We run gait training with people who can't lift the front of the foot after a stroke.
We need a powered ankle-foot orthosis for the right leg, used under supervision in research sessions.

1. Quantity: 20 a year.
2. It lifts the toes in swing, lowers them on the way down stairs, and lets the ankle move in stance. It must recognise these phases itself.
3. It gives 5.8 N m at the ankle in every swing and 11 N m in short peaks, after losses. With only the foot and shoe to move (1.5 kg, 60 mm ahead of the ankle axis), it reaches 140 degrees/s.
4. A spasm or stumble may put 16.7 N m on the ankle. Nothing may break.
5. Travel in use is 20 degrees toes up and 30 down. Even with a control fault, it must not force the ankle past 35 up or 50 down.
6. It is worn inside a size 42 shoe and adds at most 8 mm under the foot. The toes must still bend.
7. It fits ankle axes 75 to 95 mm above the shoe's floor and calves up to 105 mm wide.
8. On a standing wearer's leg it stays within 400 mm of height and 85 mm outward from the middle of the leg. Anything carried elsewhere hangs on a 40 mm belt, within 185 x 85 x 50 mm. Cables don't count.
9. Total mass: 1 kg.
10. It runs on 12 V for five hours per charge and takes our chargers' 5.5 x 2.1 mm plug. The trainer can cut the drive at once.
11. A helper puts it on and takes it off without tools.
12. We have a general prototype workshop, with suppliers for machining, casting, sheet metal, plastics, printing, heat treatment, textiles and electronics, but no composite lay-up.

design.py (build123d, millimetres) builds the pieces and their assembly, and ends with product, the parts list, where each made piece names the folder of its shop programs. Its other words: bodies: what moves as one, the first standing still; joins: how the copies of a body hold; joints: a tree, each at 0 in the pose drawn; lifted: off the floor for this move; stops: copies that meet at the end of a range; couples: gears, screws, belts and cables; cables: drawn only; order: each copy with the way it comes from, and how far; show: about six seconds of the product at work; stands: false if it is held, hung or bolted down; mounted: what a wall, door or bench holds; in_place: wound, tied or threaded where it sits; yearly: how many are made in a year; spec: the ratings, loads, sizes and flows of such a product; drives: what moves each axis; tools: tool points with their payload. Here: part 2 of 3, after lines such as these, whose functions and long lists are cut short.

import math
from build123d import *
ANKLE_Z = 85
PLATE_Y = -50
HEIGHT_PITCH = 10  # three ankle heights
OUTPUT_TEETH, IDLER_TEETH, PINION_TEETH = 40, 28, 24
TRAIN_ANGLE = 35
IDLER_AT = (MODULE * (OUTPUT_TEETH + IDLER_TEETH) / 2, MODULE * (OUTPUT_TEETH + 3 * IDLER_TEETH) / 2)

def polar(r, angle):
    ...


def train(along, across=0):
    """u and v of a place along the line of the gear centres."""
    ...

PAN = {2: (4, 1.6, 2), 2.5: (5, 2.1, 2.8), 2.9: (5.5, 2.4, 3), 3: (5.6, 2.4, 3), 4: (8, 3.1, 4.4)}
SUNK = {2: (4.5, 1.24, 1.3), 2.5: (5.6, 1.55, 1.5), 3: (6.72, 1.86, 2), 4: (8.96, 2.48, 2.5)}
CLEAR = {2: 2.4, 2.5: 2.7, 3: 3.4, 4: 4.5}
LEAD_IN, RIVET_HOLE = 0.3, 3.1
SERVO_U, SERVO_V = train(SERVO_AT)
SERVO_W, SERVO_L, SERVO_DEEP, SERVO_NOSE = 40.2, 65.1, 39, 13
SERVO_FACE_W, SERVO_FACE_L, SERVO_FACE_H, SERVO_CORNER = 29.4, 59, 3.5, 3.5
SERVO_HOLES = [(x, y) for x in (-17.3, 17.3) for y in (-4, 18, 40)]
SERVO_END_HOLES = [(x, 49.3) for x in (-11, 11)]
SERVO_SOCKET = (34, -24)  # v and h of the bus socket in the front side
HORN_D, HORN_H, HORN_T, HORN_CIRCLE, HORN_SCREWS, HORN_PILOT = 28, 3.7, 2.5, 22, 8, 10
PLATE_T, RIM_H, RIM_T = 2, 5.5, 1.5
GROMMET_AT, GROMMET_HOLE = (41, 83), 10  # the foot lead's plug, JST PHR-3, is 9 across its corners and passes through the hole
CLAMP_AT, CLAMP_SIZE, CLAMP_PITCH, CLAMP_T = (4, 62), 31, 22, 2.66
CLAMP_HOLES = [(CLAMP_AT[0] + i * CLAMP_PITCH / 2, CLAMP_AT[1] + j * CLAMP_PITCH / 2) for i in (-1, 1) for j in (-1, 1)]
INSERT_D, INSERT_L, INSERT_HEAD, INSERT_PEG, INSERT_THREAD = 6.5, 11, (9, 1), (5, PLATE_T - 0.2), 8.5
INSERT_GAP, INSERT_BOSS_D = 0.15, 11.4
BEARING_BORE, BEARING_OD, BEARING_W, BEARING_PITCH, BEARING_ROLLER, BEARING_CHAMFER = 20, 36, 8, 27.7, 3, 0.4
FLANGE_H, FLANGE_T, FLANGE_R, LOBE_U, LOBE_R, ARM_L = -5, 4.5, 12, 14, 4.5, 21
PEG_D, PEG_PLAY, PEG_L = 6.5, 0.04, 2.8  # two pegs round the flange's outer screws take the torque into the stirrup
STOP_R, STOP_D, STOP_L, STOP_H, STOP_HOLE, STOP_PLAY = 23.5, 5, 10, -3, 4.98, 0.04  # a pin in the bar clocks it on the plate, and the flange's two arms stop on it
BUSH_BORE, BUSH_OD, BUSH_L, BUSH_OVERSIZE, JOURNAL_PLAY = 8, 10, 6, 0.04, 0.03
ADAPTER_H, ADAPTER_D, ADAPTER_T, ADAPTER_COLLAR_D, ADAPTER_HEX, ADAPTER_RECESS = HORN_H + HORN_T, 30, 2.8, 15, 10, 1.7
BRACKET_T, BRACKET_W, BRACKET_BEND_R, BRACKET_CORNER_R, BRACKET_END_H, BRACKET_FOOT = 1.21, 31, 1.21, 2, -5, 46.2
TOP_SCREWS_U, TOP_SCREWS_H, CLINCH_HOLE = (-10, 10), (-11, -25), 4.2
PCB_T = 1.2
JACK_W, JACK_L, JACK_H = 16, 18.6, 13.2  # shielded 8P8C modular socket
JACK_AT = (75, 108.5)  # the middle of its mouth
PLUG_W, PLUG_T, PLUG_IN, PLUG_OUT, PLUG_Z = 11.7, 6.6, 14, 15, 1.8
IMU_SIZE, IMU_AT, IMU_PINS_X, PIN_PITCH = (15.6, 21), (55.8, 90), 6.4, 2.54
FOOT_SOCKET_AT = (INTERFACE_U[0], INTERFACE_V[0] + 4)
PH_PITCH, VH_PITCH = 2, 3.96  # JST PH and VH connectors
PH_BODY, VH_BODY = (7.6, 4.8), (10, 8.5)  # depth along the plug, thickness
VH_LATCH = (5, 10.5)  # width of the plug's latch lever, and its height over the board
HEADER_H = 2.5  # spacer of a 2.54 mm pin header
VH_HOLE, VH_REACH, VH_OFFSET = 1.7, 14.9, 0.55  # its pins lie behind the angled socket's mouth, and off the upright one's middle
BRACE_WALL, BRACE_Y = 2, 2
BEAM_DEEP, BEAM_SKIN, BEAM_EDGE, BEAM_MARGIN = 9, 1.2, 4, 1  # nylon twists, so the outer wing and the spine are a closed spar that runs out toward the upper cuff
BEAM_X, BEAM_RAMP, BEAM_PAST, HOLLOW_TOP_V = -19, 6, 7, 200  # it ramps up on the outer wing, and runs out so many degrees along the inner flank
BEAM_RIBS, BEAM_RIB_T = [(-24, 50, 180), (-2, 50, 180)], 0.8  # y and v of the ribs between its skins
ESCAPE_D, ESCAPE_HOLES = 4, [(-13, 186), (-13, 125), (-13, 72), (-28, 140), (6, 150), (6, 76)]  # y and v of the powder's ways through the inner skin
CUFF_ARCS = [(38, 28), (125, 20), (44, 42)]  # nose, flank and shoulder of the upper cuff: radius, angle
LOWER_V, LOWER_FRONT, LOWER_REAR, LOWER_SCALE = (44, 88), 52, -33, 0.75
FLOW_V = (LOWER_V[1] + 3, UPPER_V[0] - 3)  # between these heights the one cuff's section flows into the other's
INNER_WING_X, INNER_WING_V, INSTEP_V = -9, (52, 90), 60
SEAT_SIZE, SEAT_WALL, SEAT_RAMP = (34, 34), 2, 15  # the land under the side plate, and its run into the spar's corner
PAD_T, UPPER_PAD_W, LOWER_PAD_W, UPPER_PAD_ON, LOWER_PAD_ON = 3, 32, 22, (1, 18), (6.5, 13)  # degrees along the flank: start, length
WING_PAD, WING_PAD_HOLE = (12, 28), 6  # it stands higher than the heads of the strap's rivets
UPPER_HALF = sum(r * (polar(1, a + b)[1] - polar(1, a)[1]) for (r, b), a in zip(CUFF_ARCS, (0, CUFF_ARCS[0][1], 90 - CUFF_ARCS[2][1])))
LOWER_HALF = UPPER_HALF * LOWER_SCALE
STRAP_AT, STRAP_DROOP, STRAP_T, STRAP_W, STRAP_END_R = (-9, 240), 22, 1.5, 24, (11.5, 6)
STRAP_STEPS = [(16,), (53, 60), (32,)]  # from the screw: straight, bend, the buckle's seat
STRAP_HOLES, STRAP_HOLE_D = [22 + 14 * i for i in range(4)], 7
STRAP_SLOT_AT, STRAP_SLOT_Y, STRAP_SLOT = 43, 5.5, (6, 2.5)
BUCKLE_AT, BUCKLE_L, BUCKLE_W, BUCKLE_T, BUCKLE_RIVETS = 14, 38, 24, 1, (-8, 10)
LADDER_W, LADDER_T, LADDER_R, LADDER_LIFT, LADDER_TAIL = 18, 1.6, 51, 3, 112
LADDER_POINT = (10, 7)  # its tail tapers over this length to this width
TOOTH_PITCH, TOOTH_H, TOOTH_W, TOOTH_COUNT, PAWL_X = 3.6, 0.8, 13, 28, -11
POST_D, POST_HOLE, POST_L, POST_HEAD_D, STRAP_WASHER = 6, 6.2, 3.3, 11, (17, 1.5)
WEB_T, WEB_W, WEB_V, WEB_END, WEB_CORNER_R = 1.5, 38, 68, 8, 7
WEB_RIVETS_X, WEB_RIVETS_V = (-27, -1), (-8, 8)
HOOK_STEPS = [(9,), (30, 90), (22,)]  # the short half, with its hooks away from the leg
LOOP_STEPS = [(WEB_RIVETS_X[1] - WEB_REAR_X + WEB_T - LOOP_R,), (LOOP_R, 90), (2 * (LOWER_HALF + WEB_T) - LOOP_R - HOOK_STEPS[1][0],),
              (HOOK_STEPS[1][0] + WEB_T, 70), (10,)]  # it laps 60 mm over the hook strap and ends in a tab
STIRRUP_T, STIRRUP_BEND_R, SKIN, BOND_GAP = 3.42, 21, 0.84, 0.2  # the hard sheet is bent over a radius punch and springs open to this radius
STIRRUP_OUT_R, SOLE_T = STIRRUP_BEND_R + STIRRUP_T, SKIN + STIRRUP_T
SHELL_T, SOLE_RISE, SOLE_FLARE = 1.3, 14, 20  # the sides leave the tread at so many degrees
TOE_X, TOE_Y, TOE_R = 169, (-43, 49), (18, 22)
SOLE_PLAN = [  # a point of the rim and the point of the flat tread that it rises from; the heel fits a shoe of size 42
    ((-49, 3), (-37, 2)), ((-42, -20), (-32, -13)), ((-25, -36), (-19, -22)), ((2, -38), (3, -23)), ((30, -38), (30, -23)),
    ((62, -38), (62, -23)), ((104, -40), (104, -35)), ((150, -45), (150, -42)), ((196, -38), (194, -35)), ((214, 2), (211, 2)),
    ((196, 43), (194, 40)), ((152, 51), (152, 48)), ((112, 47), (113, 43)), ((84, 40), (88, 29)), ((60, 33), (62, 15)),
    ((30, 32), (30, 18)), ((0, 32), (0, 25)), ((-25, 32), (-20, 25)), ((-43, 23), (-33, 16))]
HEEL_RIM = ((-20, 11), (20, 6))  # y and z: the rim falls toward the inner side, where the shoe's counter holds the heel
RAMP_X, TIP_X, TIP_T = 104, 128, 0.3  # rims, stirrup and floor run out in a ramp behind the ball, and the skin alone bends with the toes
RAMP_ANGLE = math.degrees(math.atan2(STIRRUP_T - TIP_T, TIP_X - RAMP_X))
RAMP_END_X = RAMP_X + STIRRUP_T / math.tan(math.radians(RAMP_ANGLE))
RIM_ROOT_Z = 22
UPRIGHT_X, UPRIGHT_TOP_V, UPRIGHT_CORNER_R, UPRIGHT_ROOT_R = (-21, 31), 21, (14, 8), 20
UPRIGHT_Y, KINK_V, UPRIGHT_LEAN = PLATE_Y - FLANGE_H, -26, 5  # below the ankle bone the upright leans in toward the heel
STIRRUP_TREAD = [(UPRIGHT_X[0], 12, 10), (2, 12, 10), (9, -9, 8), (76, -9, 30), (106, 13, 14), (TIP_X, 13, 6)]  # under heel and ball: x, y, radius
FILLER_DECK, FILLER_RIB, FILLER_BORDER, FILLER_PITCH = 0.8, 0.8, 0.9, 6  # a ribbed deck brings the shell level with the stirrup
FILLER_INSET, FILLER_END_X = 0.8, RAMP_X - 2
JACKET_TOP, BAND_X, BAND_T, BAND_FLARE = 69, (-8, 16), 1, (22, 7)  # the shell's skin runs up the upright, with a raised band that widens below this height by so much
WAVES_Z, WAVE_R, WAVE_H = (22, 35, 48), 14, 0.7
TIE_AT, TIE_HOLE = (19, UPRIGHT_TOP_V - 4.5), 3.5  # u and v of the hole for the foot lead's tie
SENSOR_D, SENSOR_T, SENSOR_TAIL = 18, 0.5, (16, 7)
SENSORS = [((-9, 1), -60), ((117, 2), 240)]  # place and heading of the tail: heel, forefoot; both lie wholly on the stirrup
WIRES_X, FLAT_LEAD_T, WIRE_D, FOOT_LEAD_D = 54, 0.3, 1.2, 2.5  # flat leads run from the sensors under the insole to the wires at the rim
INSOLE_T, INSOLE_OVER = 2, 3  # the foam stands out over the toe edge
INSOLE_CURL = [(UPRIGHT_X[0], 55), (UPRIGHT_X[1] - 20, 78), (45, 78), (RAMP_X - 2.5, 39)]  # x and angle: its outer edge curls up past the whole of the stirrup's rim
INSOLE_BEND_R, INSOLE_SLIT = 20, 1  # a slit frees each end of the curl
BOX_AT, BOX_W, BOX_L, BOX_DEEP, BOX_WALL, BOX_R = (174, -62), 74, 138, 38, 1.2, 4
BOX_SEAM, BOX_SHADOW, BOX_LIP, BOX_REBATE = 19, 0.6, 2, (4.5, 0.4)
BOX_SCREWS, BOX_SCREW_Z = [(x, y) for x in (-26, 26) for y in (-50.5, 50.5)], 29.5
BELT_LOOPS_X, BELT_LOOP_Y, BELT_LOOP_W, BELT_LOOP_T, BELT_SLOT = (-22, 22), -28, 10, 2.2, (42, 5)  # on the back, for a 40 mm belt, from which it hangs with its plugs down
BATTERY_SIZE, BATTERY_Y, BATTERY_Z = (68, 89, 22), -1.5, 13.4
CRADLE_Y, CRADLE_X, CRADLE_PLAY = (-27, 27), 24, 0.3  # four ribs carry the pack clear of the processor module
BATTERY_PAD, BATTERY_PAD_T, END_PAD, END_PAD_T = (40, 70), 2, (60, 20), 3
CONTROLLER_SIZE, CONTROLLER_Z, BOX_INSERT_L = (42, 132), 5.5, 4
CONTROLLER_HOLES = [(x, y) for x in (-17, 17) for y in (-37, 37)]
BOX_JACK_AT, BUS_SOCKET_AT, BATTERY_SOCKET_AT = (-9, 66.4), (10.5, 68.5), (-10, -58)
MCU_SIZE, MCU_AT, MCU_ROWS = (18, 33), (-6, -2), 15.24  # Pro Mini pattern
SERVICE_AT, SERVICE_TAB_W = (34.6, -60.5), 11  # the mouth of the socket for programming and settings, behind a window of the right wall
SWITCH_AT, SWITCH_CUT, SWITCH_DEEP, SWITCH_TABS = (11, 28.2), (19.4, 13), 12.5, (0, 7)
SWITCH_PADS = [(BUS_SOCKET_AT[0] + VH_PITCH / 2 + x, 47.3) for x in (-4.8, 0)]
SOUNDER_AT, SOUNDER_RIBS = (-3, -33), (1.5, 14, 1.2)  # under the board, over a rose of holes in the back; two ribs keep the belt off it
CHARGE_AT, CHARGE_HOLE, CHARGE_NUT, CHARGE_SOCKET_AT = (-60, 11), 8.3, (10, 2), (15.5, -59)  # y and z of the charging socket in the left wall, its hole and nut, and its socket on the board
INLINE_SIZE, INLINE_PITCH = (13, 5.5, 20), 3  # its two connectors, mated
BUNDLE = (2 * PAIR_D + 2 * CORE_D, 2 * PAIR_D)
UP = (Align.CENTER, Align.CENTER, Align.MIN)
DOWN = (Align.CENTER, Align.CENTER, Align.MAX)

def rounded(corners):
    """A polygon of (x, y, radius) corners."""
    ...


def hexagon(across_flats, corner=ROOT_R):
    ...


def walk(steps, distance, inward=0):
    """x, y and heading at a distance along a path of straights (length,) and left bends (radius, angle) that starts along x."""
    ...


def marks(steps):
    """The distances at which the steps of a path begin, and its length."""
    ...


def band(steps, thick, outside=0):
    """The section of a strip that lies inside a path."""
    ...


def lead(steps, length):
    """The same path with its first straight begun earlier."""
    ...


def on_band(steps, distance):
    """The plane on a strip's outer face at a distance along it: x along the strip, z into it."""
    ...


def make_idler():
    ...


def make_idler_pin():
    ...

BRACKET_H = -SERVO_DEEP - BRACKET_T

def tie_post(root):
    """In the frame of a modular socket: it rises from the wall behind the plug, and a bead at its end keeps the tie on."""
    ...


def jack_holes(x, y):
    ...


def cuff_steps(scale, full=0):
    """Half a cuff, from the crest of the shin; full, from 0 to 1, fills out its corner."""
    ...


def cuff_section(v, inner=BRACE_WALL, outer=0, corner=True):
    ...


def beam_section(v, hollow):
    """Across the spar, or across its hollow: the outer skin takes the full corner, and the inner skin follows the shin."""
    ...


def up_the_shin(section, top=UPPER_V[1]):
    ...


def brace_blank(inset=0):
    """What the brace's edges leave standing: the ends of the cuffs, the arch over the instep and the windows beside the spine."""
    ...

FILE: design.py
def make_shin_brace():
    (low, waist), seat, nose = LOWER_V, Plane.XZ.offset(-PLATE_Y), CLAMP_AT[0] + SEAT_SIZE[0] / 2
    with BuildPart() as brace:
        add(up_the_shin(cuff_section))
        add(brace_blank(), mode=Mode.INTERSECT)
        with BuildSketch(Plane.XZ):  # the inner wing of the lower cuff is shorter
            foot, top = INNER_WING_V
            Polygon((-50, low - 5), (33, low - 5), (33, top), (-50, top), align=None)
            add(rounded([(INNER_WING_X, foot, 7), (40, foot, 0), (40, top, 0), (INNER_WING_X, top, 7)]), mode=Mode.SUBTRACT)
        extrude(amount=-100, mode=Mode.SUBTRACT)
        with BuildPart():  # the land that carries the side plate
            with BuildSketch(seat), Locations(CLAMP_AT):
                RectangleRounded(*SEAT_SIZE, INSERT_BOSS_D / 2)
            extrude(amount=-12)
            with BuildSketch(Plane.XY.offset(CLAMP_AT[1])):
                Polygon((CLAMP_AT[0], PLATE_Y), (nose, PLATE_Y), (nose + SEAT_RAMP, PLATE_Y + SEAT_RAMP), (CLAMP_AT[0], PLATE_Y + SEAT_RAMP), align=None)
            extrude(amount=(SEAT_SIZE[1] - INSERT_BOSS_D) / 2, both=True)
            with BuildSketch(seat):  # hollow between its bosses
                with Locations(CLAMP_AT):
                    Rectangle(SEAT_SIZE[0] - 2 * SEAT_WALL, SEAT_SIZE[1] - 2 * SEAT_WALL)
                with Locations(*CLAMP_HOLES):
                    RectangleRounded(INSERT_BOSS_D, INSERT_BOSS_D, 3, mode=Mode.SUBTRACT)
            extrude(amount=-SEAT_RAMP, mode=Mode.SUBTRACT)
            extrude(cuff_section(low, 20, BEAM_SKIN / 4), waist - low, dir=(0, 0, 1), mode=Mode.SUBTRACT)
        with BuildPart():  # spar
            add(up_the_shin(lambda v: beam_section(v, False), FLOW_V[1]))
            add(brace_blank(BEAM_MARGIN), mode=Mode.INTERSECT)
        with BuildPart(mode=Mode.SUBTRACT):  # its hollow
            add(up_the_shin(lambda v: beam_section(v, True), HOLLOW_TOP_V))
            add(brace_blank(BEAM_MARGIN + BEAM_EDGE), mode=Mode.INTERSECT)
            for y, v0, v1 in BEAM_RIBS:
                with Locations((0, y, v0)):
                    Box(150, BEAM_RIB_T, v1 - v0, align=UP, mode=Mode.SUBTRACT)
            with Locations(seat), Locations(*CLAMP_HOLES):  # a boss round each insert
                Cylinder(INSERT_BOSS_D / 2, 35, align=DOWN, mode=Mode.SUBTRACT)
        with BuildPart(mode=Mode.SUBTRACT):  # escape holes
            with BuildSketch(Plane.YZ):
                with Locations(*ESCAPE_HOLES):
                    Circle(ESCAPE_D / 2)
            extrude(amount=70)
            with Locations(seat), Locations(CLAMP_AT):
                Cylinder(ESCAPE_D, 25, align=DOWN)
            add(up_the_shin(lambda v: cuff_section(v, 20, BRACE_WALL + 0.2, False), FLOW_V[1]), mode=Mode.INTERSECT)
        with Locations(seat), Locations(*CLAMP_HOLES):
            Cylinder(INSERT_D / 2 + INSERT_GAP, INSERT_L, align=DOWN, mode=Mode.SUBTRACT)
            with Locations((0, 0, -INSERT_L)):
                Cylinder(INSERT_HEAD[0] / 2 + INSERT_GAP, 25, align=DOWN, mode=Mode.SUBTRACT)
        with Locations(Plane.XZ), Locations(STRAP_AT):
            Hole(POST_HOLE / 2, 100)
        for x, side in zip(WEB_RIVETS_X, (-1, 1)):
            with Locations(*[Plane((x, BRACE_Y + side * LOWER_HALF, WEB_V + v), z_dir=(0, side, 0)) for v in WEB_RIVETS_V]):
                Hole(RIVET_HOLE / 2, 2 * BRACE_WALL)
    return brace.part


UPPER_PAD_STEPS = [(CUFF_ARCS[1][0] - BRACE_WALL, UPPER_PAD_ON[1])]
LOWER_PAD_STEPS = [(CUFF_ARCS[1][0] * LOWER_SCALE - BEAM_DEEP, LOWER_PAD_ON[1])]


def cuff_pad(steps, width):
    with BuildPart() as pad:
        with BuildSketch(Plane.XZ):
            add(band(steps, PAD_T))
        extrude(amount=width / 2, both=True)
    return pad.part


def make_upper_pad():
    return cuff_pad(UPPER_PAD_STEPS, UPPER_PAD_W)


def make_lower_pad():
    return cuff_pad(LOWER_PAD_STEPS, LOWER_PAD_W)


def pad_place(scale, front, v, side, start, wall=BRACE_WALL):
    """A pad lies on the flank of a cuff, beside the crest of the shin."""
    steps = cuff_steps(scale)
    across, depth, heading = walk(steps, marks(steps)[1] + steps[1][0] * math.radians(start), wall)
    c, s = polar(1, heading)
    return Plane((front - depth, BRACE_Y + side * across, ANKLE_Z + v), x_dir=(-s, side * c, 0), z_dir=(-c, -side * s, 0)).location


def wing_pad_outline():
    with BuildSketch(mode=Mode.PRIVATE) as outline:
        SlotOverall(*WING_PAD[::-1], rotation=90)
        with Locations(*[(0, v) for v in WEB_RIVETS_V]):
            Circle(WING_PAD_HOLE / 2, mode=Mode.SUBTRACT)
    return outline.sketch


def make_wing_pad():
    with BuildPart() as pad:
        extrude(wing_pad_outline(), PAD_T)
    return pad.part


PERFORATED_STEPS = lead(STRAP_STEPS, STRAP_W / 2)
BUCKLE_S = marks(PERFORATED_STEPS)[2] + BUCKLE_AT
PERFORATED_HOLES = [(STRAP_W / 2, POST_HOLE), *[(STRAP_W / 2 + s, STRAP_HOLE_D) for s in STRAP_HOLES], *[(BUCKLE_S + x, RIVET_HOLE) for x in BUCKLE_RIVETS]]


def strap(steps, thick, width, radii):
    """A strip bent along a path, with the corners of its two straight ends rounded."""
    with BuildPart() as strip:
        with BuildSketch(Plane.XZ):
            add(band(steps, thick))
        extrude(amount=width / 2, both=True)
        for s, r in zip((0, marks(steps)[-1]), radii):
            end = on_band(steps, s)
            fillet([strip.edges().sort_by_distance(end.from_local_coords((0, y, thick / 2)))[0] for y in (-width / 2, width / 2)], r)
    return strip.part


def make_perforated_strap():
    with BuildPart() as part:
        add(strap(PERFORATED_STEPS, STRAP_T, STRAP_W, STRAP_END_R))
        for s, d in PERFORATED_HOLES:
            with Locations(on_band(PERFORATED_STEPS, s)):
                Hole(d / 2, 2 * STRAP_T)
        with BuildSketch(on_band(PERFORATED_STEPS, STRAP_W / 2 + STRAP_SLOT_AT)):
            with GridLocations(0, 2 * STRAP_SLOT_Y, 1, 2):
                SlotOverall(*STRAP_SLOT)
        extrude(amount=2 * STRAP_T, both=True, mode=Mode.SUBTRACT)
    return part.part


def ladder_steps():
    """From the inner screw round the calf and straight through the buckle; and the distance along it to the buckle's middle."""
    turn = 180 - STRAP_STEPS[1][1]
    x, y, _ = walk(PERFORATED_STEPS, BUCKLE_S, -LADDER_LIFT - LADDER_T)
    x, y = x - STRAP_W / 2 + LADDER_W / 2, 2 * UPPER_HALF + STRAP_T + LADDER_T - y
    c, s = polar(1, turn)
    through = (y - LADDER_R * (1 - c)) / s
    steps = [(x - LADDER_R * s - through * c,), (LADDER_R, turn), (LADDER_TAIL,)]
    return steps, marks(steps)[2] + through


def make_ladder_strap():  # a moulding in series; printed in this number
    steps, buckle = ladder_steps()
    first = buckle - PAWL_X + 4 * TOOTH_PITCH
    with BuildPart() as ladder:
        add(strap(steps, LADDER_T, LADDER_W, (LADDER_W / 2 - 0.5,)))
        with BuildSketch(on_band(steps, marks(steps)[-1])):  # pointed tail
            (taper, tip), half = LADDER_POINT, LADDER_W / 2
            Rectangle(4 * taper, 2 * LADDER_W)
            add(rounded([(-3 * taper, -half, 0), (-taper, -half, 12), (0, -tip / 2, 3), (0, tip / 2, 3), (-taper, half, 12), (-3 * taper, half, 0)]), mode=Mode.SUBTRACT)
        extrude(amount=2 * LADDER_T, both=True, mode=Mode.SUBTRACT)
        with BuildSketch(Plane.XZ):
            for k in range(TOOTH_COUNT):
                s = first - k * TOOTH_PITCH
                corners = [(s, 0.5), (s, -TOOTH_H), (s + 1.2, -TOOTH_H), (s + 2.8, 0.5)]
                Polygon(*[walk(steps, at, inward)[:2] for at, inward in corners], align=None)
        extrude(amount=TOOTH_W / 2, both=True)
        with Locations(on_band(steps, LADDER_W / 2)):
            Hole(POST_HOLE / 2, 2 * LADDER_T)
    return ladder.part


def web_strap(steps):
    with BuildPart() as web:
        add(strap(lead(steps, WEB_END), WEB_T, WEB_W, (WEB_CORNER_R, WEB_CORNER_R)))
        with Locations(*[(WEB_END, v) for v in WEB_RIVETS_V]):
            Hole(RIVET_HOLE / 2, 2 * WEB_T)
    return web.part


def make_loop_strap():
    return web_strap(LOOP_STEPS)


def make_hook_strap():
    return web_strap(HOOK_STEPS)


# ---- Foot
def sole_section(z, inset=0):
    """The sole's outline at a height; its sides rise from the tread to the rim on an ellipse. With an inset, the inside of a wall so thick."""
    c, s = polar(1, SOLE_FLARE)
    f = (math.sqrt(1 - (c * (1 - max(z - inset, 0) / SOLE_RISE)) ** 2) - s) / (1 - s)
    points = [Vector(*tread) + (Vector(*rim) - Vector(*tread)) * f for rim, tread in SOLE_PLAN]
    ahead = [(points[(i + 1) % len(points)] - points[i - 1]).normalized() for i in range(len(points))]
    points = [p + Vector(-t.Y, t.X, 0) * inset + Vector(0, 0, z) for p, t in zip(points, ahead)]
    return Face(Wire([Edge.make_spline(points, periodic=True, parameters=list(range(len(points) + 1)))]))


def sole_body(floor=0, inset=0):
    return Solid.make_loft([sole_section(floor + (SOLE_RISE + inset - floor) * f, inset).outer_wire() for f in (0, 0.15, 0.38, 0.67, 1)])


# The stirrup's outer face runs from the top of the upright over its kink and round the bilge to the edge of the flat tread.
LEAN_L = (ANKLE_Z + KINK_V - SKIN - STIRRUP_OUT_R) / polar(1, UPRIGHT_LEAN)[0]
STIRRUP_STEPS = [(UPRIGHT_TOP_V - KINK_V,), (STIRRUP_OUT_R, UPRIGHT_LEAN), (LEAN_L,), (STIRRUP_OUT_R, 90 - UPRIGHT_LEAN)]
TREAD_Y = UPRIGHT_Y + walk(STIRRUP_STEPS, marks(STIRRUP_STEPS)[-1])[1]
UPRIGHT = Plane((0, UPRIGHT_Y, ANKLE_Z + UPRIGHT_TOP_V), x_dir=(0, 0, -1), z_dir=(1, 0, 0))  # the plane of that path
ANKLE_HOLES = [(u, v) for u in (-LOBE_U, 0, LOBE_U) for v in (-HEIGHT_PITCH, 0, HEIGHT_PITCH)]


def rim_z(x):
    return SOLE_T + (RIM_ROOT_Z - SOLE_T) * (RAMP_X - x) / (RAMP_X - UPRIGHT_X[1])


def floor_z(x):
    """The face that the insole lies on."""
    return SOLE_T - STIRRUP_T * min(max((x - RAMP_X) / (RAMP_END_X - RAMP_X), 0), 1)


def upright_profile(grow, top, corners):
    """The upright, the outer rim and the ramp, in x and z."""
    rear, front = UPRIGHT_X[0] - grow, UPRIGHT_X[1] + grow
    return rounded([(rear, -1, 0), (TIP_X, -1, 0), (TIP_X, floor_z(TIP_X), 0), (RAMP_X, SOLE_T, 0), (front, rim_z(front), UPRIGHT_ROOT_R - grow),
                    (front, top, corners[1]), (rear, top, corners[0])])


def tread_outline():
    return rounded([(UPRIGHT_X[0], TREAD_Y, 0), *STIRRUP_TREAD, (TIP_X, TREAD_Y, 0)])


def make_stirrup():
    """Built in the drive's u, v and h."""
    with BuildPart() as stirrup:
        with BuildSketch(Plane((UPRIGHT_X[0], UPRIGHT_TOP_V, FLANGE_H), x_dir=(0, -1, 0), z_dir=(1, 0, 0))):
            add(band(STIRRUP_STEPS, STIRRUP_T))
        extrude(amount=TIP_X - UPRIGHT_X[0])
        with BuildSketch(Plane((0, SKIN - ANKLE_Z, PLATE_Y), x_dir=(1, 0, 0), z_dir=(0, 1, 0))):
            add(tread_outline())
        extrude(amount=STIRRUP_T)
        with BuildSketch(Plane((0, -ANKLE_Z, 0))):
            add(upright_profile(0, ANKLE_Z + UPRIGHT_TOP_V, UPRIGHT_CORNER_R))
        extrude(amount=2 * PLATE_Y, mode=Mode.INTERSECT)
        for u, v in ANKLE_HOLES:  # three heights for the flange's pegs and its middle screw
            with Locations((u, v, FLANGE_H)):
                Hole((PEG_D if u else CLEAR[4]) / 2, 2 * STIRRUP_T)
        with Locations((*TIE_AT, FLANGE_H)):
            Hole(TIE_HOLE / 2, 2 * STIRRUP_T)
    return stirrup.part


def jacket_section(thick):
    """The skin on the stirrup's outer face, with its waves."""
    with BuildSketch(mode=Mode.PRIVATE) as section:
        add(band(STIRRUP_STEPS, STIRRUP_T, -thick))
        for z in WAVES_Z:
            at = marks(STIRRUP_STEPS)[2] + ANKLE_Z + KINK_V - z
            half = math.sqrt(2 * WAVE_R * WAVE_H)
            with BuildLine():
                ThreePointArc(*[walk(STIRRUP_STEPS, at + s, -thick - h)[:2] for s, h in ((-half, 0), (0, WAVE_H), (half, 0))])
                Polyline(*[walk(STIRRUP_STEPS, at + s, inward)[:2] for s, inward in ((half, -thick), (half, 0), (-half, 0), (-half, -thick))])
            make_face()
    return section.sketch


def sensor_outline():
    with BuildSketch(mode=Mode.PRIVATE) as outline:
        Circle(SENSOR_D / 2)
        Rectangle(*SENSOR_TAIL, align=(Align.MIN, Align.CENTER))
    return outline.sketch


def toe_cut(x):
    """The sole is cut off behind the toes."""
    return rounded([(-60, TOE_Y[0], 0), (x, TOE_Y[0], TOE_R[0]), (x, TOE_Y[1], TOE_R[1]), (-60, TOE_Y[1], 0)])


def floor_outline(grow=0):
    """The shell's flat floor, beside the stirrup's bilge and behind the ramp."""
    with BuildSketch(mode=Mode.PRIVATE) as outline:
        add(sole_section(0, FILLER_INSET - grow))
        add(rounded([(-60, TREAD_Y - grow, 0), (FILLER_END_X + grow, TREAD_Y - grow, 0), (FILLER_END_X + grow, 60, 0), (-60, 60, 0)]), mode=Mode.INTERSECT)
    return outline.sketch


def filler_outline():
    with BuildSketch(mode=Mode.PRIVATE) as outline:
        add(floor_outline())
        add(offset(tread_outline(), BOND_GAP, mode=Mode.PRIVATE), mode=Mode.SUBTRACT)
    return outline.sketch

def make_foot_piece():
    (rear, front), edge, (flare_z, flare), (outer, inner) = UPRIGHT_X, SKIN + BOND_GAP, BAND_FLARE, HEEL_RIM
    with BuildPart() as foot:
        add(sole_body())
        with BuildPart(mode=Mode.SUBTRACT):  # the hollow; beside the stirrup's rim the shell stays full
            add(sole_body(SOLE_T, SHELL_T))
            with Locations((rear, TREAD_Y, 0)):
                Box(300, 50, 50, align=(Align.MIN, Align.MAX, Align.MIN), mode=Mode.SUBTRACT)
        with BuildSketch(Plane.XZ):  # the rims run out into the ramp
            Polygon((front, RIM_ROOT_Z), (RAMP_X, SOLE_T), (RAMP_END_X, SKIN), (230, SKIN), (230, RIM_ROOT_Z), align=None)
        extrude(amount=70, both=True, mode=Mode.SUBTRACT)
        with BuildSketch(Plane.YZ):  # the heel's rim
            add(rounded([(-60, outer[1], 0), (*outer, 60), (*inner, 60), (60, inner[1], 0), (60, 30, 0), (-60, 30, 0)]))
        extrude(amount=230, both=True, mode=Mode.SUBTRACT)
        with BuildSketch():
            with Locations((RAMP_END_X, 0)):
                Rectangle(100, 140, align=(Align.MIN, Align.CENTER))
            add(toe_cut(TOE_X), mode=Mode.SUBTRACT)
        extrude(amount=SOLE_RISE, both=True, mode=Mode.SUBTRACT)
        with BuildPart():  # jacket
            with BuildSketch(UPRIGHT.offset(rear - edge)):
                add(jacket_section(SKIN))
            extrude(amount=RAMP_X - rear + edge)
            with BuildSketch(Plane.XZ):
                add(upright_profile(edge, JACKET_TOP, (0, 0)))
            extrude(amount=70, mode=Mode.INTERSECT)
        with BuildPart():  # raised band
            with BuildSketch(UPRIGHT.offset(rear)):
                add(jacket_section(SKIN + BAND_T))
            extrude(amount=front - rear)
            with BuildSketch(Plane.XZ):
                add(rounded([(BAND_X[0] - flare, SOLE_T, 0), (BAND_X[1] + flare, SOLE_T, 0), (BAND_X[1], flare_z, 30), (BAND_X[1], JACKET_TOP, 0), (BAND_X[0], JACKET_TOP, 0), (BAND_X[0], flare_z, 30)]))
            extrude(amount=70, mode=Mode.INTERSECT)
        with Locations((0, UPRIGHT_Y, ANKLE_Z - HEIGHT_PITCH)):  # room for the flange at its lowest
            Cylinder(FLANGE_R + 1, 10, rotation=(90, 0, 0), mode=Mode.SUBTRACT)
        with BuildSketch(UPRIGHT.offset(rear - BOND_GAP)):  # the bed of stirrup and filler
            add(band(STIRRUP_STEPS, STIRRUP_OUT_R - 1))
        extrude(amount=TIP_X - rear + 2 * BOND_GAP, mode=Mode.SUBTRACT)
        with BuildSketch(Plane.XY.offset(SKIN)):
            add(tread_outline())
            offset(amount=BOND_GAP)
            add(floor_outline(BOND_GAP))
        extrude(amount=SOLE_RISE, mode=Mode.SUBTRACT)
    return foot.part


def make_filler():
    """A deck on a border and ribs, open underneath."""
    with BuildPart() as filler:
        with BuildSketch():
            add(filler_outline())
        extrude(amount=STIRRUP_T)
        with BuildSketch():
            add(filler_outline())
            offset(amount=-FILLER_BORDER)
            with Locations((30, 0)), GridLocations(FILLER_PITCH, 0, 25, 1):
                Rectangle(FILLER_RIB, 120, mode=Mode.SUBTRACT)
        extrude(amount=STIRRUP_T - FILLER_DECK, mode=Mode.SUBTRACT)
    return filler.part


def insole_outline(toe=TOE_X + INSOLE_OVER):
    """In plan, without its curl."""
    rear, front = INSOLE_CURL[0][0], INSOLE_CURL[-1][0]
    with BuildSketch(mode=Mode.PRIVATE) as outline:
        add(sole_section(SOLE_T, SHELL_T).moved(Pos(0, 0, -SOLE_T)))
        add(toe_cut(toe), mode=Mode.INTERSECT)
        with Locations(((rear + front) / 2, TREAD_Y)):
            Rectangle(front - rear + 2 * INSOLE_SLIT, 30, align=(Align.CENTER, Align.MAX), mode=Mode.SUBTRACT)
    return outline.sketch


def make_insole():
    turns = [(RAMP_X, SOLE_T, INSOLE_BEND_R, INSOLE_BEND_R + INSOLE_T), (RAMP_END_X, SKIN, INSOLE_BEND_R + INSOLE_T, INSOLE_BEND_R)]
    shift, end = INSOLE_T * math.tan(math.radians(RAMP_ANGLE / 2)), TOE_X + 2 * INSOLE_OVER
    with BuildPart() as insole:
        with BuildSketch(Plane.XZ):  # over the floor and down the ramp
            add(rounded([(-60, SOLE_T, 0), *[(x, z, under) for x, z, under, _ in turns], (end, SKIN, 0), (end, SKIN + INSOLE_T, 0),
                         *[(x + shift, z + INSOLE_T, over) for x, z, _, over in turns[::-1]], (-60, SOLE_T + INSOLE_T, 0)]))
        extrude(amount=70, both=True)
        extrude(insole_outline(), SOLE_RISE, dir=(0, 0, 1), mode=Mode.INTERSECT)
        for (x0, a0), (x1, a1) in zip(INSOLE_CURL, INSOLE_CURL[1:]):  # curl
            loft([Plane((x0 + (x1 - x0) * k / 4, TREAD_Y, SOLE_T), x_dir=(0, -1, 0), z_dir=(-1, 0, 0)) * band([(STIRRUP_BEND_R, a0 + (a1 - a0) * k / 4)], INSOLE_T).face() for k in range(5)])
    return insole.part


# ---- Control box
def box_half(depth):
    """A shell with its floor on z = 0, open at depth."""
    with BuildPart() as half:
        with BuildSketch():
            RectangleRounded(BOX_W, BOX_L, BOX_R)
        extrude(amount=depth)
        fillet(half.edges().group_by(Axis.Z)[0], 1.5)
        chamfer(half.edges().group_by(Axis.Z)[-1], BOX_SHADOW)
        with BuildSketch(Plane.XY.offset(BOX_WALL)):
            RectangleRounded(BOX_W - 2 * BOX_WALL, BOX_L - 2 * BOX_WALL, BOX_R - BOX_WALL)
        extrude(amount=depth, mode=Mode.SUBTRACT)
    return half.part


def make_box_base():
    deck, side = CONTROLLER_Z + PCB_T, BOX_W / 2
    with BuildPart() as base:
        add(box_half(BOX_SEAM))
        with Locations(*BOX_SCREWS):
            Cylinder(3.4, BOX_SEAM, align=UP)
        with Locations(*[(*p, BOX_SEAM) for p in BOX_SCREWS]):
            Cylinder(2.3 / 2, 11, align=DOWN, mode=Mode.SUBTRACT)
        with Locations(*CONTROLLER_HOLES):
            Cylinder(3.5, CONTROLLER_Z, align=UP)
        with Locations(*[(*p, CONTROLLER_Z) for p in CONTROLLER_HOLES]):
            Cylinder(3.5 / 2, BOX_INSERT_L + 0.3, align=DOWN, mode=Mode.SUBTRACT)
        for y in CRADLE_Y:  # the battery lies on these ribs
            with BuildSketch(Plane.XZ.offset(-y)):
                cheek, wall = BATTERY_SIZE[0] / 2 + CRADLE_PLAY, side - BOX_WALL / 2
                Polygon((CRADLE_X, 1), (wall, 1), (wall, BOX_SEAM - 1), (cheek + 1, BOX_SEAM - 1), (cheek, BOX_SEAM - 2), (cheek, BATTERY_Z), (CRADLE_X, BATTERY_Z), align=None)
                mirror(about=Plane.YZ)
            extrude(amount=BOX_WALL / 2, both=True)
        for x in BELT_LOOPS_X:
            with BuildSketch(Plane.YZ.offset(x)):
                for grow, mode in ((BELT_LOOP_T, Mode.ADD), (0, Mode.SUBTRACT)):
                    half, out = BELT_SLOT[0] / 2 + grow, BELT_SLOT[1] + grow
                    add(rounded([(BELT_LOOP_Y - half, 0, 0), (BELT_LOOP_Y - half, -out, 2 + grow), (BELT_LOOP_Y + half, -out, 2 + grow), (BELT_LOOP_Y + half, 0, 0)]), mode=mode)
            extrude(amount=BELT_LOOP_W / 2, both=True)
        with Locations(SOUNDER_AT):
            Hole(2.5 / 2)
            with PolarLocations(4, 6):
                Hole(2.5 / 2)
            with GridLocations(SOUNDER_RIBS[1], 0, 2, 1):
                Box(*SOUNDER_RIBS, align=DOWN)
        add(Pos(*BOX_JACK_AT, deck) * tie_post(BOX_L / 2 - BOX_JACK_AT[1] - BOX_WALL / 2))
        with Locations((SERVICE_AT[0] - PH_BODY[0] / 2 + 1, SERVICE_AT[1])):  # a post under the service socket
            Cylinder(1.5, CONTROLLER_Z, align=UP)
        with Locations((side, SERVICE_AT[1], deck - 0.3)):
            Box(2 * BOX_WALL + 0.2, 4 * PH_PITCH + 2.4, PH_BODY[1] + 0.6, align=UP, mode=Mode.SUBTRACT)
        with Locations((BOX_JACK_AT[0], BOX_L / 2, deck + 1)):
            Box(PLUG_W + 2, 2 * BOX_WALL + 0.2, BOX_SEAM, align=UP, mode=Mode.SUBTRACT)
        with Locations((BUS_SOCKET_AT[0], BOX_L / 2, deck - 0.3)):  # open to the seam, for the JST VHR-4N plug and its latch
            Box(4 * VH_PITCH + 1, 2 * BOX_WALL + 0.2, BOX_SEAM, align=UP, mode=Mode.SUBTRACT)
        with Locations(Plane((-side, *CHARGE_AT), z_dir=(-1, 0, 0))):  # for the M8 neck of a 5.5 x 2.1 panel socket
            Hole(CHARGE_HOLE / 2, 2 * BOX_WALL)
    return base.part


def make_box_lid():
    """Built with its face on z = 0 and turned over about y when it is fitted."""
    depth, inner = BOX_DEEP - BOX_SEAM, BOX_W / 2 - BOX_WALL
    with BuildPart() as lid:
        add(box_half(depth))
        with GridLocations(BOX_W, 0, 2, 1):  # a shallow step along both long edges
            Box(2 * BOX_REBATE[0], BOX_L, BOX_REBATE[1], align=UP, mode=Mode.SUBTRACT)
        with Locations(*[(*p, 1) for p in BOX_SCREWS]):
            Cylinder(4.5, depth - 1, align=UP)
        with Locations(Plane.XY.rotated((180, 0, 0))), Locations(*BOX_SCREWS):
            CounterBoreHole(3.2 / 2, 6 / 2, BOX_DEEP - BOX_SCREW_Z, depth)
        with BuildSketch(Plane.XZ.offset(BOX_L / 2 - BOX_WALL - 12)):  # tongues at the ends of the long walls locate the lid
            Polygon((inner + 0.5, depth - 4), (inner + 0.5, depth), (inner - 0.25, depth), (inner - 0.25, depth + BOX_LIP - 0.4), (inner - 0.6, depth + BOX_LIP),
                    (inner - 1.5, depth + BOX_LIP), (inner - 1.5, depth - 2), align=None)
            mirror(about=Plane.YZ)
        tongues = extrude(amount=-8)
        mirror(tongues, Plane.XZ)
        with Locations((-SWITCH_AT[0], BOX_L / 2, BOX_DEEP - SWITCH_AT[1])):
            Box(SWITCH_CUT[0], 2 * BOX_WALL + 0.2, SWITCH_CUT[1], mode=Mode.SUBTRACT)
    return lid.part


def pad_outline(size):
    with BuildSketch(mode=Mode.PRIVATE) as outline:
        RectangleRounded(*size, 3)
    return outline.sketch


def make_battery_pad():
    with BuildPart() as pad:
        extrude(pad_outline(BATTERY_PAD), BATTERY_PAD_T)
    return pad.part


def make_end_pad():
    with BuildPart() as pad:
        extrude(pad_outline(END_PAD), END_PAD_T)
    return pad.part


def controller_outline():
    x, y, tab = CONTROLLER_SIZE[0] / 2, CONTROLLER_SIZE[1] / 2, SERVICE_TAB_W - CONTROLLER_SIZE[1] / 2
    return [(-x, -y), (SERVICE_AT[0], -y), (SERVICE_AT[0], tab), (x + 0.6, tab), (x, tab + 0.6), (x, y), (-x, y)]


def make_controller_board():
    with BuildPart() as board:
        with BuildSketch():
            Polygon(*controller_outline(), align=None)
            with Locations(*CONTROLLER_HOLES):
                Circle(CLEAR[2.5] / 2, mode=Mode.SUBTRACT)
            add(jack_holes(*BOX_JACK_AT), mode=Mode.SUBTRACT)
            for (x, y), shift, pins in ((BUS_SOCKET_AT, VH_REACH, 4), (BATTERY_SOCKET_AT, VH_OFFSET, 2)):
                with Locations((x, y - shift)), GridLocations(VH_PITCH, 0, pins, 1):
                    Circle(VH_HOLE / 2, mode=Mode.SUBTRACT)
            with Locations(*SWITCH_PADS):
                Circle(1.6 / 2, mode=Mode.SUBTRACT)
        extrude(amount=PCB_T)
    return board.part


# ---- Bought parts
def pan_screw(d, length, point=0):
    head, high, cross = PAN[d]
    tip = [(0, -length), (0.3, -length), (d / 2, point - length)] if point else [(0, -length), (0.38 * d, -length), (d / 2, 0.12 * d - length)]
    with BuildPart() as screw:
        with BuildSketch(Plane.XZ):
            Polygon(*tip, (d / 2, 0), (head / 2, 0), (head / 2, high), (0, high), align=None)
        revolve(axis=Axis.Z)
        fillet(screw.edges().group_by(Axis.Z)[-1], 0.55 * high)
        with BuildSketch(Plane.XY.offset(high)):
            Rectangle(cross, 0.2 * d)
            Rectangle(0.2 * d, cross)
        extrude(amount=-0.6 * high, mode=Mode.SUBTRACT)
    return screw.part


def sunk_screw(d, length):
    head, high, key = SUNK[d]
    with BuildPart() as screw:
        with BuildSketch(Plane.XZ):
            Polygon((0, -length), (0.4 * d, -length), (d / 2, 0.1 * d - length), (d / 2, -high), (head / 2, 0), (0, 0), align=None)
        revolve(axis=Axis.Z)
        with BuildSketch():
            RegularPolygon(key / 2, 6, major_radius=False)
        extrude(amount=-0.7 * high, mode=Mode.SUBTRACT)
    return screw.part


def make_servo_screw(length):
    with BuildPart() as screw:
        Cylinder(4.5 / 2, 2.5, align=UP)
        Cylinder(2.5 / 2, length, align=DOWN)
        chamfer(screw.edges().group_by(Axis.Z)[0] + screw.edges().group_by(Axis.Z)[-1], 0.25)
        with BuildSketch(Plane.XY.offset(2.5)):
            RegularPolygon(2 / 2, 6, major_radius=False)
        extrude(amount=-1.4, mode=Mode.SUBTRACT)
    return screw.part


def ring(bore, outside, thick, align=UP):
    with BuildPart() as part:
        Cylinder(outside / 2, thick, align=align)
        Hole(bore / 2)
    return part.part


def rivet(grip):
    with BuildPart() as part:
        with BuildSketch(Plane.XZ):
            with BuildLine():
                Polyline((2.65, 0), (1.5, 0), (1.5, -grip), (2.65, -grip))
                RadiusArc((2.65, -grip), (0, -grip - 1.8), 2.86)
                Line((0, -grip - 1.8), (0, 1.8))
                RadiusArc((0, 1.8), (2.65, 0), 2.86)
            make_face()
        revolve(axis=Axis.Z)
    return part.part


def make_stop_pin():
    with BuildPart() as pin:
        Cylinder(STOP_D / 2, STOP_L, align=UP)
        chamfer(pin.edges().filter_by(GeomType.CIRCLE), 0.5)
    return pin.part


def bearing_ring(edge, side):
    gap, half, middle = BEARING_PITCH / 2 + side * 0.25, BEARING_ROLLER * math.sqrt(0.5), BEARING_W / 2
    root = max(gap, BEARING_PITCH / 2)
    track = [(root, middle - half), (root + half, middle), (root, middle + half)]
    if side < 0:
        track = [(gap, middle - half), *track, (gap, middle + half)]
    with BuildPart() as part:
        with BuildSketch(Plane.XZ):
            Polygon((edge / 2, 0), (gap, 0), *track, (gap, BEARING_W), (edge / 2, BEARING_W), align=None)
        revolve(axis=Axis.Z)
        chamfer(part.edges().filter_by(GeomType.CIRCLE).group_by(SortBy.RADIUS)[-1 if side > 0 else 0], BEARING_CHAMFER)
    return part.part


def make_idler_bush():
    with BuildPart() as bush:
        Cylinder((BUSH_OD + BUSH_OVERSIZE) / 2, BUSH_L, align=UP)
        chamfer(bush.edges().filter_by(GeomType.CIRCLE), 0.6, 0.2, reference=bush.faces().filter_by(GeomType.CYLINDER)[0])
        Hole(BUSH_BORE / 2)
        Box(0.2, BUSH_OD, BUSH_L, align=(Align.CENTER, Align.MAX, Align.MIN), mode=Mode.SUBTRACT)  # its butt joint
    return bush.part


def make_clinch_nut():
    with BuildPart() as nut:
        Cylinder(6.3 / 2, 1.5, align=UP)
        Cylinder(CLINCH_HOLE / 2, 0.9, align=DOWN)
        Hole(2.5 / 2)
    return nut.part


def make_servo():
    middle = SERVO_L / 2 - SERVO_NOSE
    with BuildPart() as servo:
        with BuildSketch():
            with Locations((0, middle)):
                Rectangle(SERVO_W, SERVO_L)
            chamfer(vertices(), SERVO_CORNER)
        extrude(amount=-SERVO_DEEP)
        with Locations(*[(x, middle + y, -SERVO_DEEP / 2) for x in (-SERVO_W / 2, SERVO_W / 2) for y in (-16, 16)]):  # waisted between the flanges
            Box(SERVO_W - SERVO_FACE_W, 22, SERVO_DEEP - 13, mode=Mode.SUBTRACT)
        with BuildSketch(Plane.XY.offset(SERVO_FACE_H)):
            with Locations((0, SERVO_FACE_L / 2 - SERVO_NOSE)):
                RectangleRounded(SERVO_FACE_W, SERVO_FACE_L, SERVO_CORNER)
        extrude(amount=-SERVO_DEEP - 2 * SERVO_FACE_H)
        with Locations((0, 0, SERVO_FACE_H)):
            Cylinder(HORN_PILOT / 2 + 0.02, 8, align=DOWN, mode=Mode.SUBTRACT)
        with Locations(*SERVO_HOLES):
            Cylinder(2.5 / 2, 5.5, align=DOWN, mode=Mode.SUBTRACT)
        with Locations(*[(*p, -SERVO_DEEP) for p in SERVO_HOLES + SERVO_END_HOLES]):
            Cylinder(2.5 / 2, 5.5, align=UP, mode=Mode.SUBTRACT)
        with Locations((SERVO_FACE_W / 2, *SERVO_SOCKET)):  # four-pin bus socket
            Box(12, 12.4, 5, mode=Mode.SUBTRACT)
    return servo.part


def make_servo_horn():
    with BuildPart() as horn:
        with Locations((0, 0, HORN_H)):
            Cylinder(HORN_D / 2, HORN_T, align=UP)
            Cylinder(HORN_PILOT / 2 - 0.02, HORN_T + ADAPTER_RECESS - 0.3, align=UP)
            Cylinder(HORN_PILOT / 2 - 0.02, 8, align=DOWN)
        with PolarLocations(HORN_CIRCLE / 2, HORN_SCREWS):
            Hole(2.5 / 2)
    return horn.part


def make_servo_plug():
    with BuildPart() as plug:
        Box(8, 12.43, 5.03, align=(Align.MIN, Align.CENTER, Align.CENTER))
        with Locations((8, 0, 0)):
            Box(1, 13.4, 6)
    return plug.part


def make_modular_socket():
    """Stands on z = 0 with its mouth at y = 0, facing +y."""
    with BuildPart() as socket:
        Box(JACK_W, JACK_L, JACK_H, align=(Align.CENTER, Align.MAX, Align.MIN))
        fillet(socket.edges().filter_by(Axis.Y).group_by(Axis.Z)[-1], 0.6)
        with Locations((0, 0, PLUG_Z - 0.05)):
            Box(PLUG_W + 0.1, 2 * PLUG_IN, PLUG_T + 0.1, align=UP, mode=Mode.SUBTRACT)
        with BuildSketch(Plane.YZ):  # the latch's channel, with its lip
            top = PLUG_Z + PLUG_T
            Polygon((0, top), (0, top + 2.2), (-1.5, top + 2.2), (-1.5, top + 3.2), (-PLUG_IN, top + 3.2), (-PLUG_IN, top), align=None)
        extrude(amount=3.2, both=True, mode=Mode.SUBTRACT)
    return socket.part


def make_modular_plug():
    top = PLUG_Z + PLUG_T
    with BuildPart() as plug:
        with Locations((0, -PLUG_IN, PLUG_Z)):
            Box(PLUG_W, PLUG_IN + 8, PLUG_T, align=(Align.CENTER, Align.MIN, Align.MIN))
        with BuildSketch(Plane.YZ):  # latch
            Polygon((-PLUG_IN + 0.5, top), (-PLUG_IN + 2.5, top), (-PLUG_IN + 3.5, top + 0.6), (6, top + 1.4), (6, top + 2.1), (-1.6, top + 1.9), (-1.6, top + 2.7),
                    (-5, top + 1.7), (-PLUG_IN + 2, top + 1.3), align=None)
        extrude(amount=3, both=True)
        for y, width, high in ((8, PLUG_W + 1.5, PLUG_T + 2.5), (12, PLUG_W + 1.5, PLUG_T + 2.5), (PLUG_OUT, PLUG_W, PLUG_T)):  # boot
            with BuildSketch(Plane.XZ.offset(-y)):
                with Locations((0, PLUG_Z + PLUG_T / 2)):
                    RectangleRounded(width, high, 2)
        loft(ruled=True)
    return plug.part


def wire_socket(pins, pitch, body):
    """A shrouded header on z = 0, its mouth at y = 0 facing +y."""
    deep, thick = body
    with BuildPart() as socket:
        Box(pins * pitch + (2 if pitch < 3 else 0), deep, thick, align=(Align.CENTER, Align.MAX, Align.MIN))
        with Locations((0, 0, thick / 2)):
            Box(pins * pitch + (0.6 if pitch < 3 else -1.4), 2 * deep - 6, thick - 1.4, mode=Mode.SUBTRACT)
        with Locations((0, 0, thick - 0.5)):  # keyway
            Box(2, 2 * deep - 6, 2, mode=Mode.SUBTRACT)
    return socket.part


def wire_plug(pins, pitch, body, out):
    deep, thick = body
    with BuildPart() as plug:
        with Locations((0, 3 - deep, thick / 2)):
            Box(pins * pitch + (0.6 if pitch < 3 else -1.4), deep - 3, thick - 1.4, align=(Align.CENTER, Align.MIN, Align.CENTER))
        with Locations((0, 0, thick / 2)):  # the housing's full section
            Box(pins * pitch + (1.8 if pitch < 3 else 0), out, thick - 0.3, align=(Align.CENTER, Align.MIN, Align.CENTER))
        with Locations((0, 3 - deep, thick - 0.6)):  # key
            Box(1.8, deep - 3, 1, align=(Align.CENTER, Align.MIN, Align.CENTER))
        if pitch == VH_PITCH:
            with BuildSketch(Plane.YZ):
                top = VH_LATCH[1]
                Polygon((0.2, thick - 1), (1.4, thick - 1), (1.4, top - 1.1), (out, top - 1.1), (out, top), (3 - deep, top), (3 - deep, top - 1.1), (0.2, top - 1.1), align=None)
            extrude(amount=VH_LATCH[0] / 2, both=True)
    return plug.part


def make_inline_connector():
    width, thick, length = INLINE_SIZE
    with BuildPart() as pair:
        Box(width, thick, 0.6 * length, align=UP)
        Box(width - 1, thick - 1.5, length, align=UP)
        with Locations((0, -thick / 2, 0.6 * length)):  # latch
            Box(3.4, 2.8, 9)
        fillet(pair.edges().filter_by(Axis.Z), 0.4)
    return pair.part


def make_inertial_module():
    with BuildPart() as module:
        with Locations((IMU_PINS_X, 0)):
            Box(PIN_PITCH, 8 * PIN_PITCH, HEADER_H, align=UP)
        with BuildSketch(Plane.XY.offset(HEADER_H)):
            Rectangle(*IMU_SIZE)
            with Locations((-5, 0)), GridLocations(0, 15, 1, 2):
                Circle(1.5, mode=Mode.SUBTRACT)
        extrude(amount=1.2)
        with Locations((-1, 0, 3.7)):
            Box(4, 4, 0.9, align=UP)
        with Locations((IMU_PINS_X, 0, 3.7)), GridLocations(0, PIN_PITCH, 1, 8):
            Box(0.64, 0.64, 1.2, align=UP)
    return module.part


def make_processor_module():
    with BuildPart() as module:
        with GridLocations(MCU_ROWS, 0, 2, 1):
            Box(PIN_PITCH, 12 * PIN_PITCH, HEADER_H, align=UP)
        with Locations((0, 0, HEADER_H)):
            Box(*MCU_SIZE, 0.8, align=UP)
        with Locations((0, 0, HEADER_H + 0.8)):
            Box(7, 7, 1.2, rotation=(0, 0, 45), align=UP)
            with Locations((0, -12)):  # reset button
                Box(6, 3.5, 2, align=UP)
    return module.part


def make_force_sensor():
    with BuildPart() as sensor:
        extrude(sensor_outline(), SENSOR_T)
    return sensor.part


def make_battery():
    with BuildPart() as pack:
        Box(*BATTERY_SIZE, align=UP)
        fillet(pack.edges(), 2.5)
    return pack.part


def make_grommet():
    with BuildPart() as grommet:
        with Locations((0, 0, -0.75), (0, 0, PLATE_T + 0.75)):
            Cylinder(GROMMET_HOLE / 2 + 1.5, 1.5)
        fillet(grommet.edges().filter_by(GeomType.CIRCLE), 0.6)
        Cylinder(GROMMET_HOLE / 2, PLATE_T, align=UP)
        Hole(FOOT_LEAD_D / 2)
    return grommet.part


def make_strap_post():
    with BuildPart() as post:
        Cylinder(POST_HEAD_D / 2, 1.8, align=UP)
        fillet(post.edges().group_by(Axis.Z)[-1], 0.9)
        Cylinder(POST_D / 2, POST_L, align=DOWN)
        chamfer(post.edges().group_by(Axis.Z)[0], LEAD_IN)
        Hole(4 / 2)
        with BuildSketch(Plane.XY.offset(1.8)):
            RegularPolygon(4.2 / 2, 6, major_radius=False)
        extrude(amount=-1.5, mode=Mode.SUBTRACT)
    return post.part


BUCKLE_PIVOTS = ((-7, 9.5), (12, 9.5))  # pawl and lever


def make_buckle_frame():
    with BuildPart() as frame:
        with BuildSketch(Plane.XZ):
            half = BUCKLE_L / 2
            add(rounded([(-half, 0, 0), (half, 0, 0), (half - 1, 13, 4), (6, 13, 3), (2, 9, 3), (-2, 13, 3), (-12, 13, 4), (-half, 4, 2)]))
        extrude(amount=BUCKLE_W / 2, both=True)
        with Locations((0, 0, BUCKLE_T)):
            Box(BUCKLE_L + 2, BUCKLE_W - 2 * BUCKLE_T, 20, align=UP, mode=Mode.SUBTRACT)
        with Locations(Plane.XZ), Locations(*BUCKLE_PIVOTS):
            Cylinder(1.25, BUCKLE_W + 4)
            with Locations((0, 0, -BUCKLE_W / 2 - 2.3), (0, 0, BUCKLE_W / 2 + 2.3)):
                Cylinder(2.2, 1)
        with Locations(*[(x, 0, 0) for x in BUCKLE_RIVETS]):
            Hole(RIVET_HOLE / 2, BUCKLE_T)
    return frame.part


def make_buckle_pawl():
    tip = LADDER_LIFT + LADDER_T
    with BuildPart() as pawl:
        with BuildSketch(Plane.XZ):
            add(rounded([(PAWL_X, tip, 0), (PAWL_X + 0.8, tip, 0), (PAWL_X + 2.6, 6.5, 0), (-3.5, 7, 2), (-3.5, 13, 2), (-14, 15.5, 5), (-26, 15, 1), (-26, 12.5, 1), (-15, 11.5, 2), (PAWL_X, 8, 0)]))
            with Locations(BUCKLE_PIVOTS[0]):
                Circle(1.25, mode=Mode.SUBTRACT)
        extrude(amount=BUCKLE_W / 2 - BUCKLE_T - 0.3, both=True)
    return pawl.part


def make_buckle_lever():
    with BuildPart() as lever:
        with BuildSketch(Plane.XZ):
            add(rounded([(8.5, 6.2, 2), (17, 6.2, 2), (24, 9, 2), (21, 16, 5), (6, 19, 8), (-10, 18.5, 0.7), (-10, 16.8, 0.7), (5, 15.5, 3), (8.5, 13, 0)]))
            with Locations(BUCKLE_PIVOTS[1]):
                Circle(1.25, mode=Mode.SUBTRACT)
        extrude(amount=BUCKLE_W / 2 - BUCKLE_T - 0.3, both=True)
        with BuildSketch(Plane.XZ):  # the grip is wider than the frame
            add(rounded([(18, 14, 0), (16, 16.5, 2), (6, 18.6, 8), (-10, 18.3, 0.5), (-10, 17, 0.5), (5, 15.8, 3), (8, 14, 0)]))
        extrude(amount=BUCKLE_W / 2 + 2, both=True)
    return lever.part


def make_switch():
    (length, width), rim = SWITCH_CUT, 2
    with BuildPart() as switch:
        Box(21, 15, rim, align=UP)
        fillet(switch.edges().filter_by(Axis.Z), 1)
        Box(length - 0.3, width - 0.3, SWITCH_DEEP, align=DOWN)
        with BuildSketch(Plane.XZ):  # snap wedges
            end = length / 2 - 0.2
            Polygon((end, -BOX_WALL), (end + 0.7, -BOX_WALL - 0.1), (end, -8), align=None)
            mirror(about=Plane.YZ)
        extrude(amount=2.8, both=True)
        with Locations((0, 0, -4)):
            Box(length - 2.5, width - 1.7, 10, align=UP, mode=Mode.SUBTRACT)
        with Locations(*[(x, 0, -SWITCH_DEEP) for x in SWITCH_TABS]):
            Box(0.8, 4.8, 7.5, align=DOWN)
    return switch.part


def make_switch_rocker():
    half = SWITCH_CUT[0] / 2 - 1.4
    with BuildPart() as rocker:
        with BuildSketch(Plane.XZ):
            Polygon((-half, -4), (half, -4), (half, 5), (0, 2.4), (-half, 2.4), align=None)
        extrude(amount=SWITCH_CUT[1] / 2 - 1, both=True)
    return rocker.part


def make_charging_socket():
    with BuildPart() as socket:
        Cylinder(10 / 2, 2, align=UP)
        Cylinder(8 / 2, 8, align=DOWN)
        Cylinder(6.5 / 2, 13, align=DOWN)
        with BuildSketch(Plane.XY.offset(2)):
            Circle(5.7 / 2)
            Circle(2.1 / 2, mode=Mode.SUBTRACT)
        extrude(amount=-9, mode=Mode.SUBTRACT)
    return socket.part


def make_socket_nut():
    with BuildPart() as nut:
        extrude(hexagon(CHARGE_NUT[0]), CHARGE_NUT[1])
        Hole(8 / 2)
    return nut.part


def cable_tie(wide, thick, corner=1.5):
    with BuildPart() as tie:
        with BuildSketch():
            RectangleRounded(wide + 2, thick + 2, corner + 1)
            with Locations((wide / 2 + 1.8, 0)):
                RectangleRounded(3.6, 5, 0.8)
            RectangleRounded(wide, thick, corner, mode=Mode.SUBTRACT)
        extrude(amount=1.25, both=True)
    return tie.part


# ---- Places
DRIVE = Plane((0, PLATE_Y, ANKLE_Z), x_dir=(1, 0, 0), z_dir=(0, -1, 0)).location
BOX = Plane((*BOX_AT, BOX_L / 2), x_dir=(1, 0, 0), z_dir=(0, -1, 0)).location
FLIP = Rot(180, 0, 0)
SERVO = DRIVE * Pos(SERVO_U, SERVO_V)
INTERFACE = DRIVE * Pos(0, 0, RIM_H + PCB_T)
CONTROLLER = BOX * Pos(0, 0, CONTROLLER_Z + PCB_T)
BRACKET = SERVO * Pos(0, BRACKET_FOOT, BRACKET_H) * Rot(0, 0, 90)
JOINT_H = FLANGE_H - STIRRUP_T
TIE_V = (TIE_AT[1] + TIE_HOLE / 2 - 0.6, UPRIGHT_TOP_V + FOOT_LEAD_D)  # the tie goes through its hole and over the lead on the upright's top edge
FOOT_TIE = DRIVE * Plane((TIE_AT[0], sum(TIE_V) / 2, FLANGE_H - STIRRUP_T / 2), x_dir=(0, 0, -1), z_dir=(1, 0, 0)).location  # head on the leg side, so that the lead passes under the brace at every height
SENSOR_PLACES = [Pos(x, y, floor_z(x)) * Rot(0, RAMP_ANGLE if x > RAMP_X else 0, 0) * Rot(0, 0, turn) for (x, y), turn in SENSORS]
STRAPS = Pos(STRAP_AT[0], BRACE_Y, ANKLE_Z + STRAP_AT[1]) * Rot(0, -STRAP_DROOP, 0)
DRIVE_JACK = INTERFACE * Pos(*JACK_AT)
BOX_JACK = CONTROLLER * Pos(*BOX_JACK_AT)
FOOT_SOCKET = INTERFACE * Pos(*FOOT_SOCKET_AT) * Rot(0, 0, 90)
BUS_SOCKET = CONTROLLER * Pos(*BUS_SOCKET_AT)
BATTERY_SOCKET = CONTROLLER * Pos(BATTERY_SOCKET_AT[0], BATTERY_SOCKET_AT[1] + VH_BODY[1] / 2, VH_BODY[0]) * Rot(90, 0, 0)

SWITCH = BOX * Pos(SWITCH_AT[0], BOX_L / 2, SWITCH_AT[1]) * Rot(-90, 0, 0)
CHARGE = BOX * Pos(-BOX_W / 2, *CHARGE_AT) * Rot(0, -90, 0)
CHARGE_SOCKET = CONTROLLER * Pos(CHARGE_SOCKET_AT[0], CHARGE_SOCKET_AT[1] + PH_BODY[1] / 2, PH_BODY[0]) * Rot(90, 0, 0)
SERVICE_SOCKET = CONTROLLER * Pos(*SERVICE_AT) * Rot(0, 0, -90)
SERVO_PLUG = SERVO * Pos(SERVO_FACE_W / 2 - 6, *SERVO_SOCKET)


def round_the_leg(x, y, z, side):
    """A strap that starts at this place on one side of the leg and runs to the rear."""
    return Plane((x, y, z), x_dir=(-1, 0, 0), z_dir=(0, -side, 0)).location


def outward(x, y, z, side):
    return Plane((x, y, z), x_dir=(1, 0, 0), z_dir=(0, side, 0)).location


def meshed(turn, teeth, next_teeth):
    """How far the next gear of the train is turned so that its teeth fall into the gaps."""
    return TRAIN_ANGLE + 180 + ((TRAIN_ANGLE - turn) * teeth / 360 - 0.5) * 360 / next_teeth


PERFORATED = STRAPS * round_the_leg(STRAP_W / 2, -UPPER_HALF - STRAP_T, 0, -1)
BUCKLE = PERFORATED * on_band(PERFORATED_STEPS, BUCKLE_S).location * FLIP
IDLER_TURNS = [meshed(0, OUTPUT_TEETH, IDLER_TEETH)]
IDLER_TURNS.append(meshed(IDLER_TURNS[0], IDLER_TEETH, IDLER_TEETH))
HORN = SERVO * Rot(0, 0, meshed(IDLER_TURNS[1], IDLER_TEETH, PINION_TEETH))
IDLERS = [DRIVE * Pos(*train(at)) for at in IDLER_AT]
WEB_Z = ANKLE_Z + WEB_V
WEB_SEATS = [outward(x, BRACE_Y + side * (LOWER_HALF + WEB_T), WEB_Z + v, side) for x, side in zip(WEB_RIVETS_X, (-1, 1)) for v in WEB_RIVETS_V]
POST_SEATS = [STRAPS * outward(0, side * (UPPER_HALF + thick), 0, side) for side, thick in ((-1, STRAP_T), (1, LADDER_T))]

# The middle of the harness between box and drive, as it hangs
HARNESS = [(189, -78, 228), (201, -80, 290), (200, -80, 355), (184, -80, 420), (152, -80, 472), (115, -76, 496), (84, -72, 493), (59, -70, 468), (51, -70, 423),
           (65, -70, 368), (93, -70, 324), (124, -72, 301), (146, -70, 302), (154, -62, 320), (139, -58, 330), (114, -60, 311), (96, -62, 282), (83, -63, 242)]
BOX_CONNECTOR = Pos(140, -78, 199) * Rot(0, 58, 0)
DRIVE_CONNECTOR = Pos(103, -34, 212) * Rot(10, -12, 0)


def harness_plane(i):
    """Across the harness at one of its points: x toward the servo's cores, z along it."""
    heading = Vector(HARNESS[min(i + 1, len(HARNESS) - 1)]) - Vector(HARNESS[max(i - 1, 0)])
    return Plane(HARNESS[i], x_dir=heading.cross(Vector(0, 1, 0)), z_dir=heading).location


TIES = [harness_plane(i) * Rot(0, 0, 180) for i in (0, len(HARNESS) - 1)]

if __name__ == "__main__":
    idler, idler_pin, bush, clinch_nut = make_idler(), make_idler_pin(), make_idler_bush(), make_clinch_nut()
    modular_socket, modular_plug, inline_connector = make_modular_socket(), make_modular_plug(), make_inline_connector()
    upper_pad, lower_pad, wing_pad, sensor, post, tie = make_upper_pad(), make_lower_pad(), make_wing_pad(), make_force_sensor(), make_strap_post(), cable_tie(*BUNDLE)
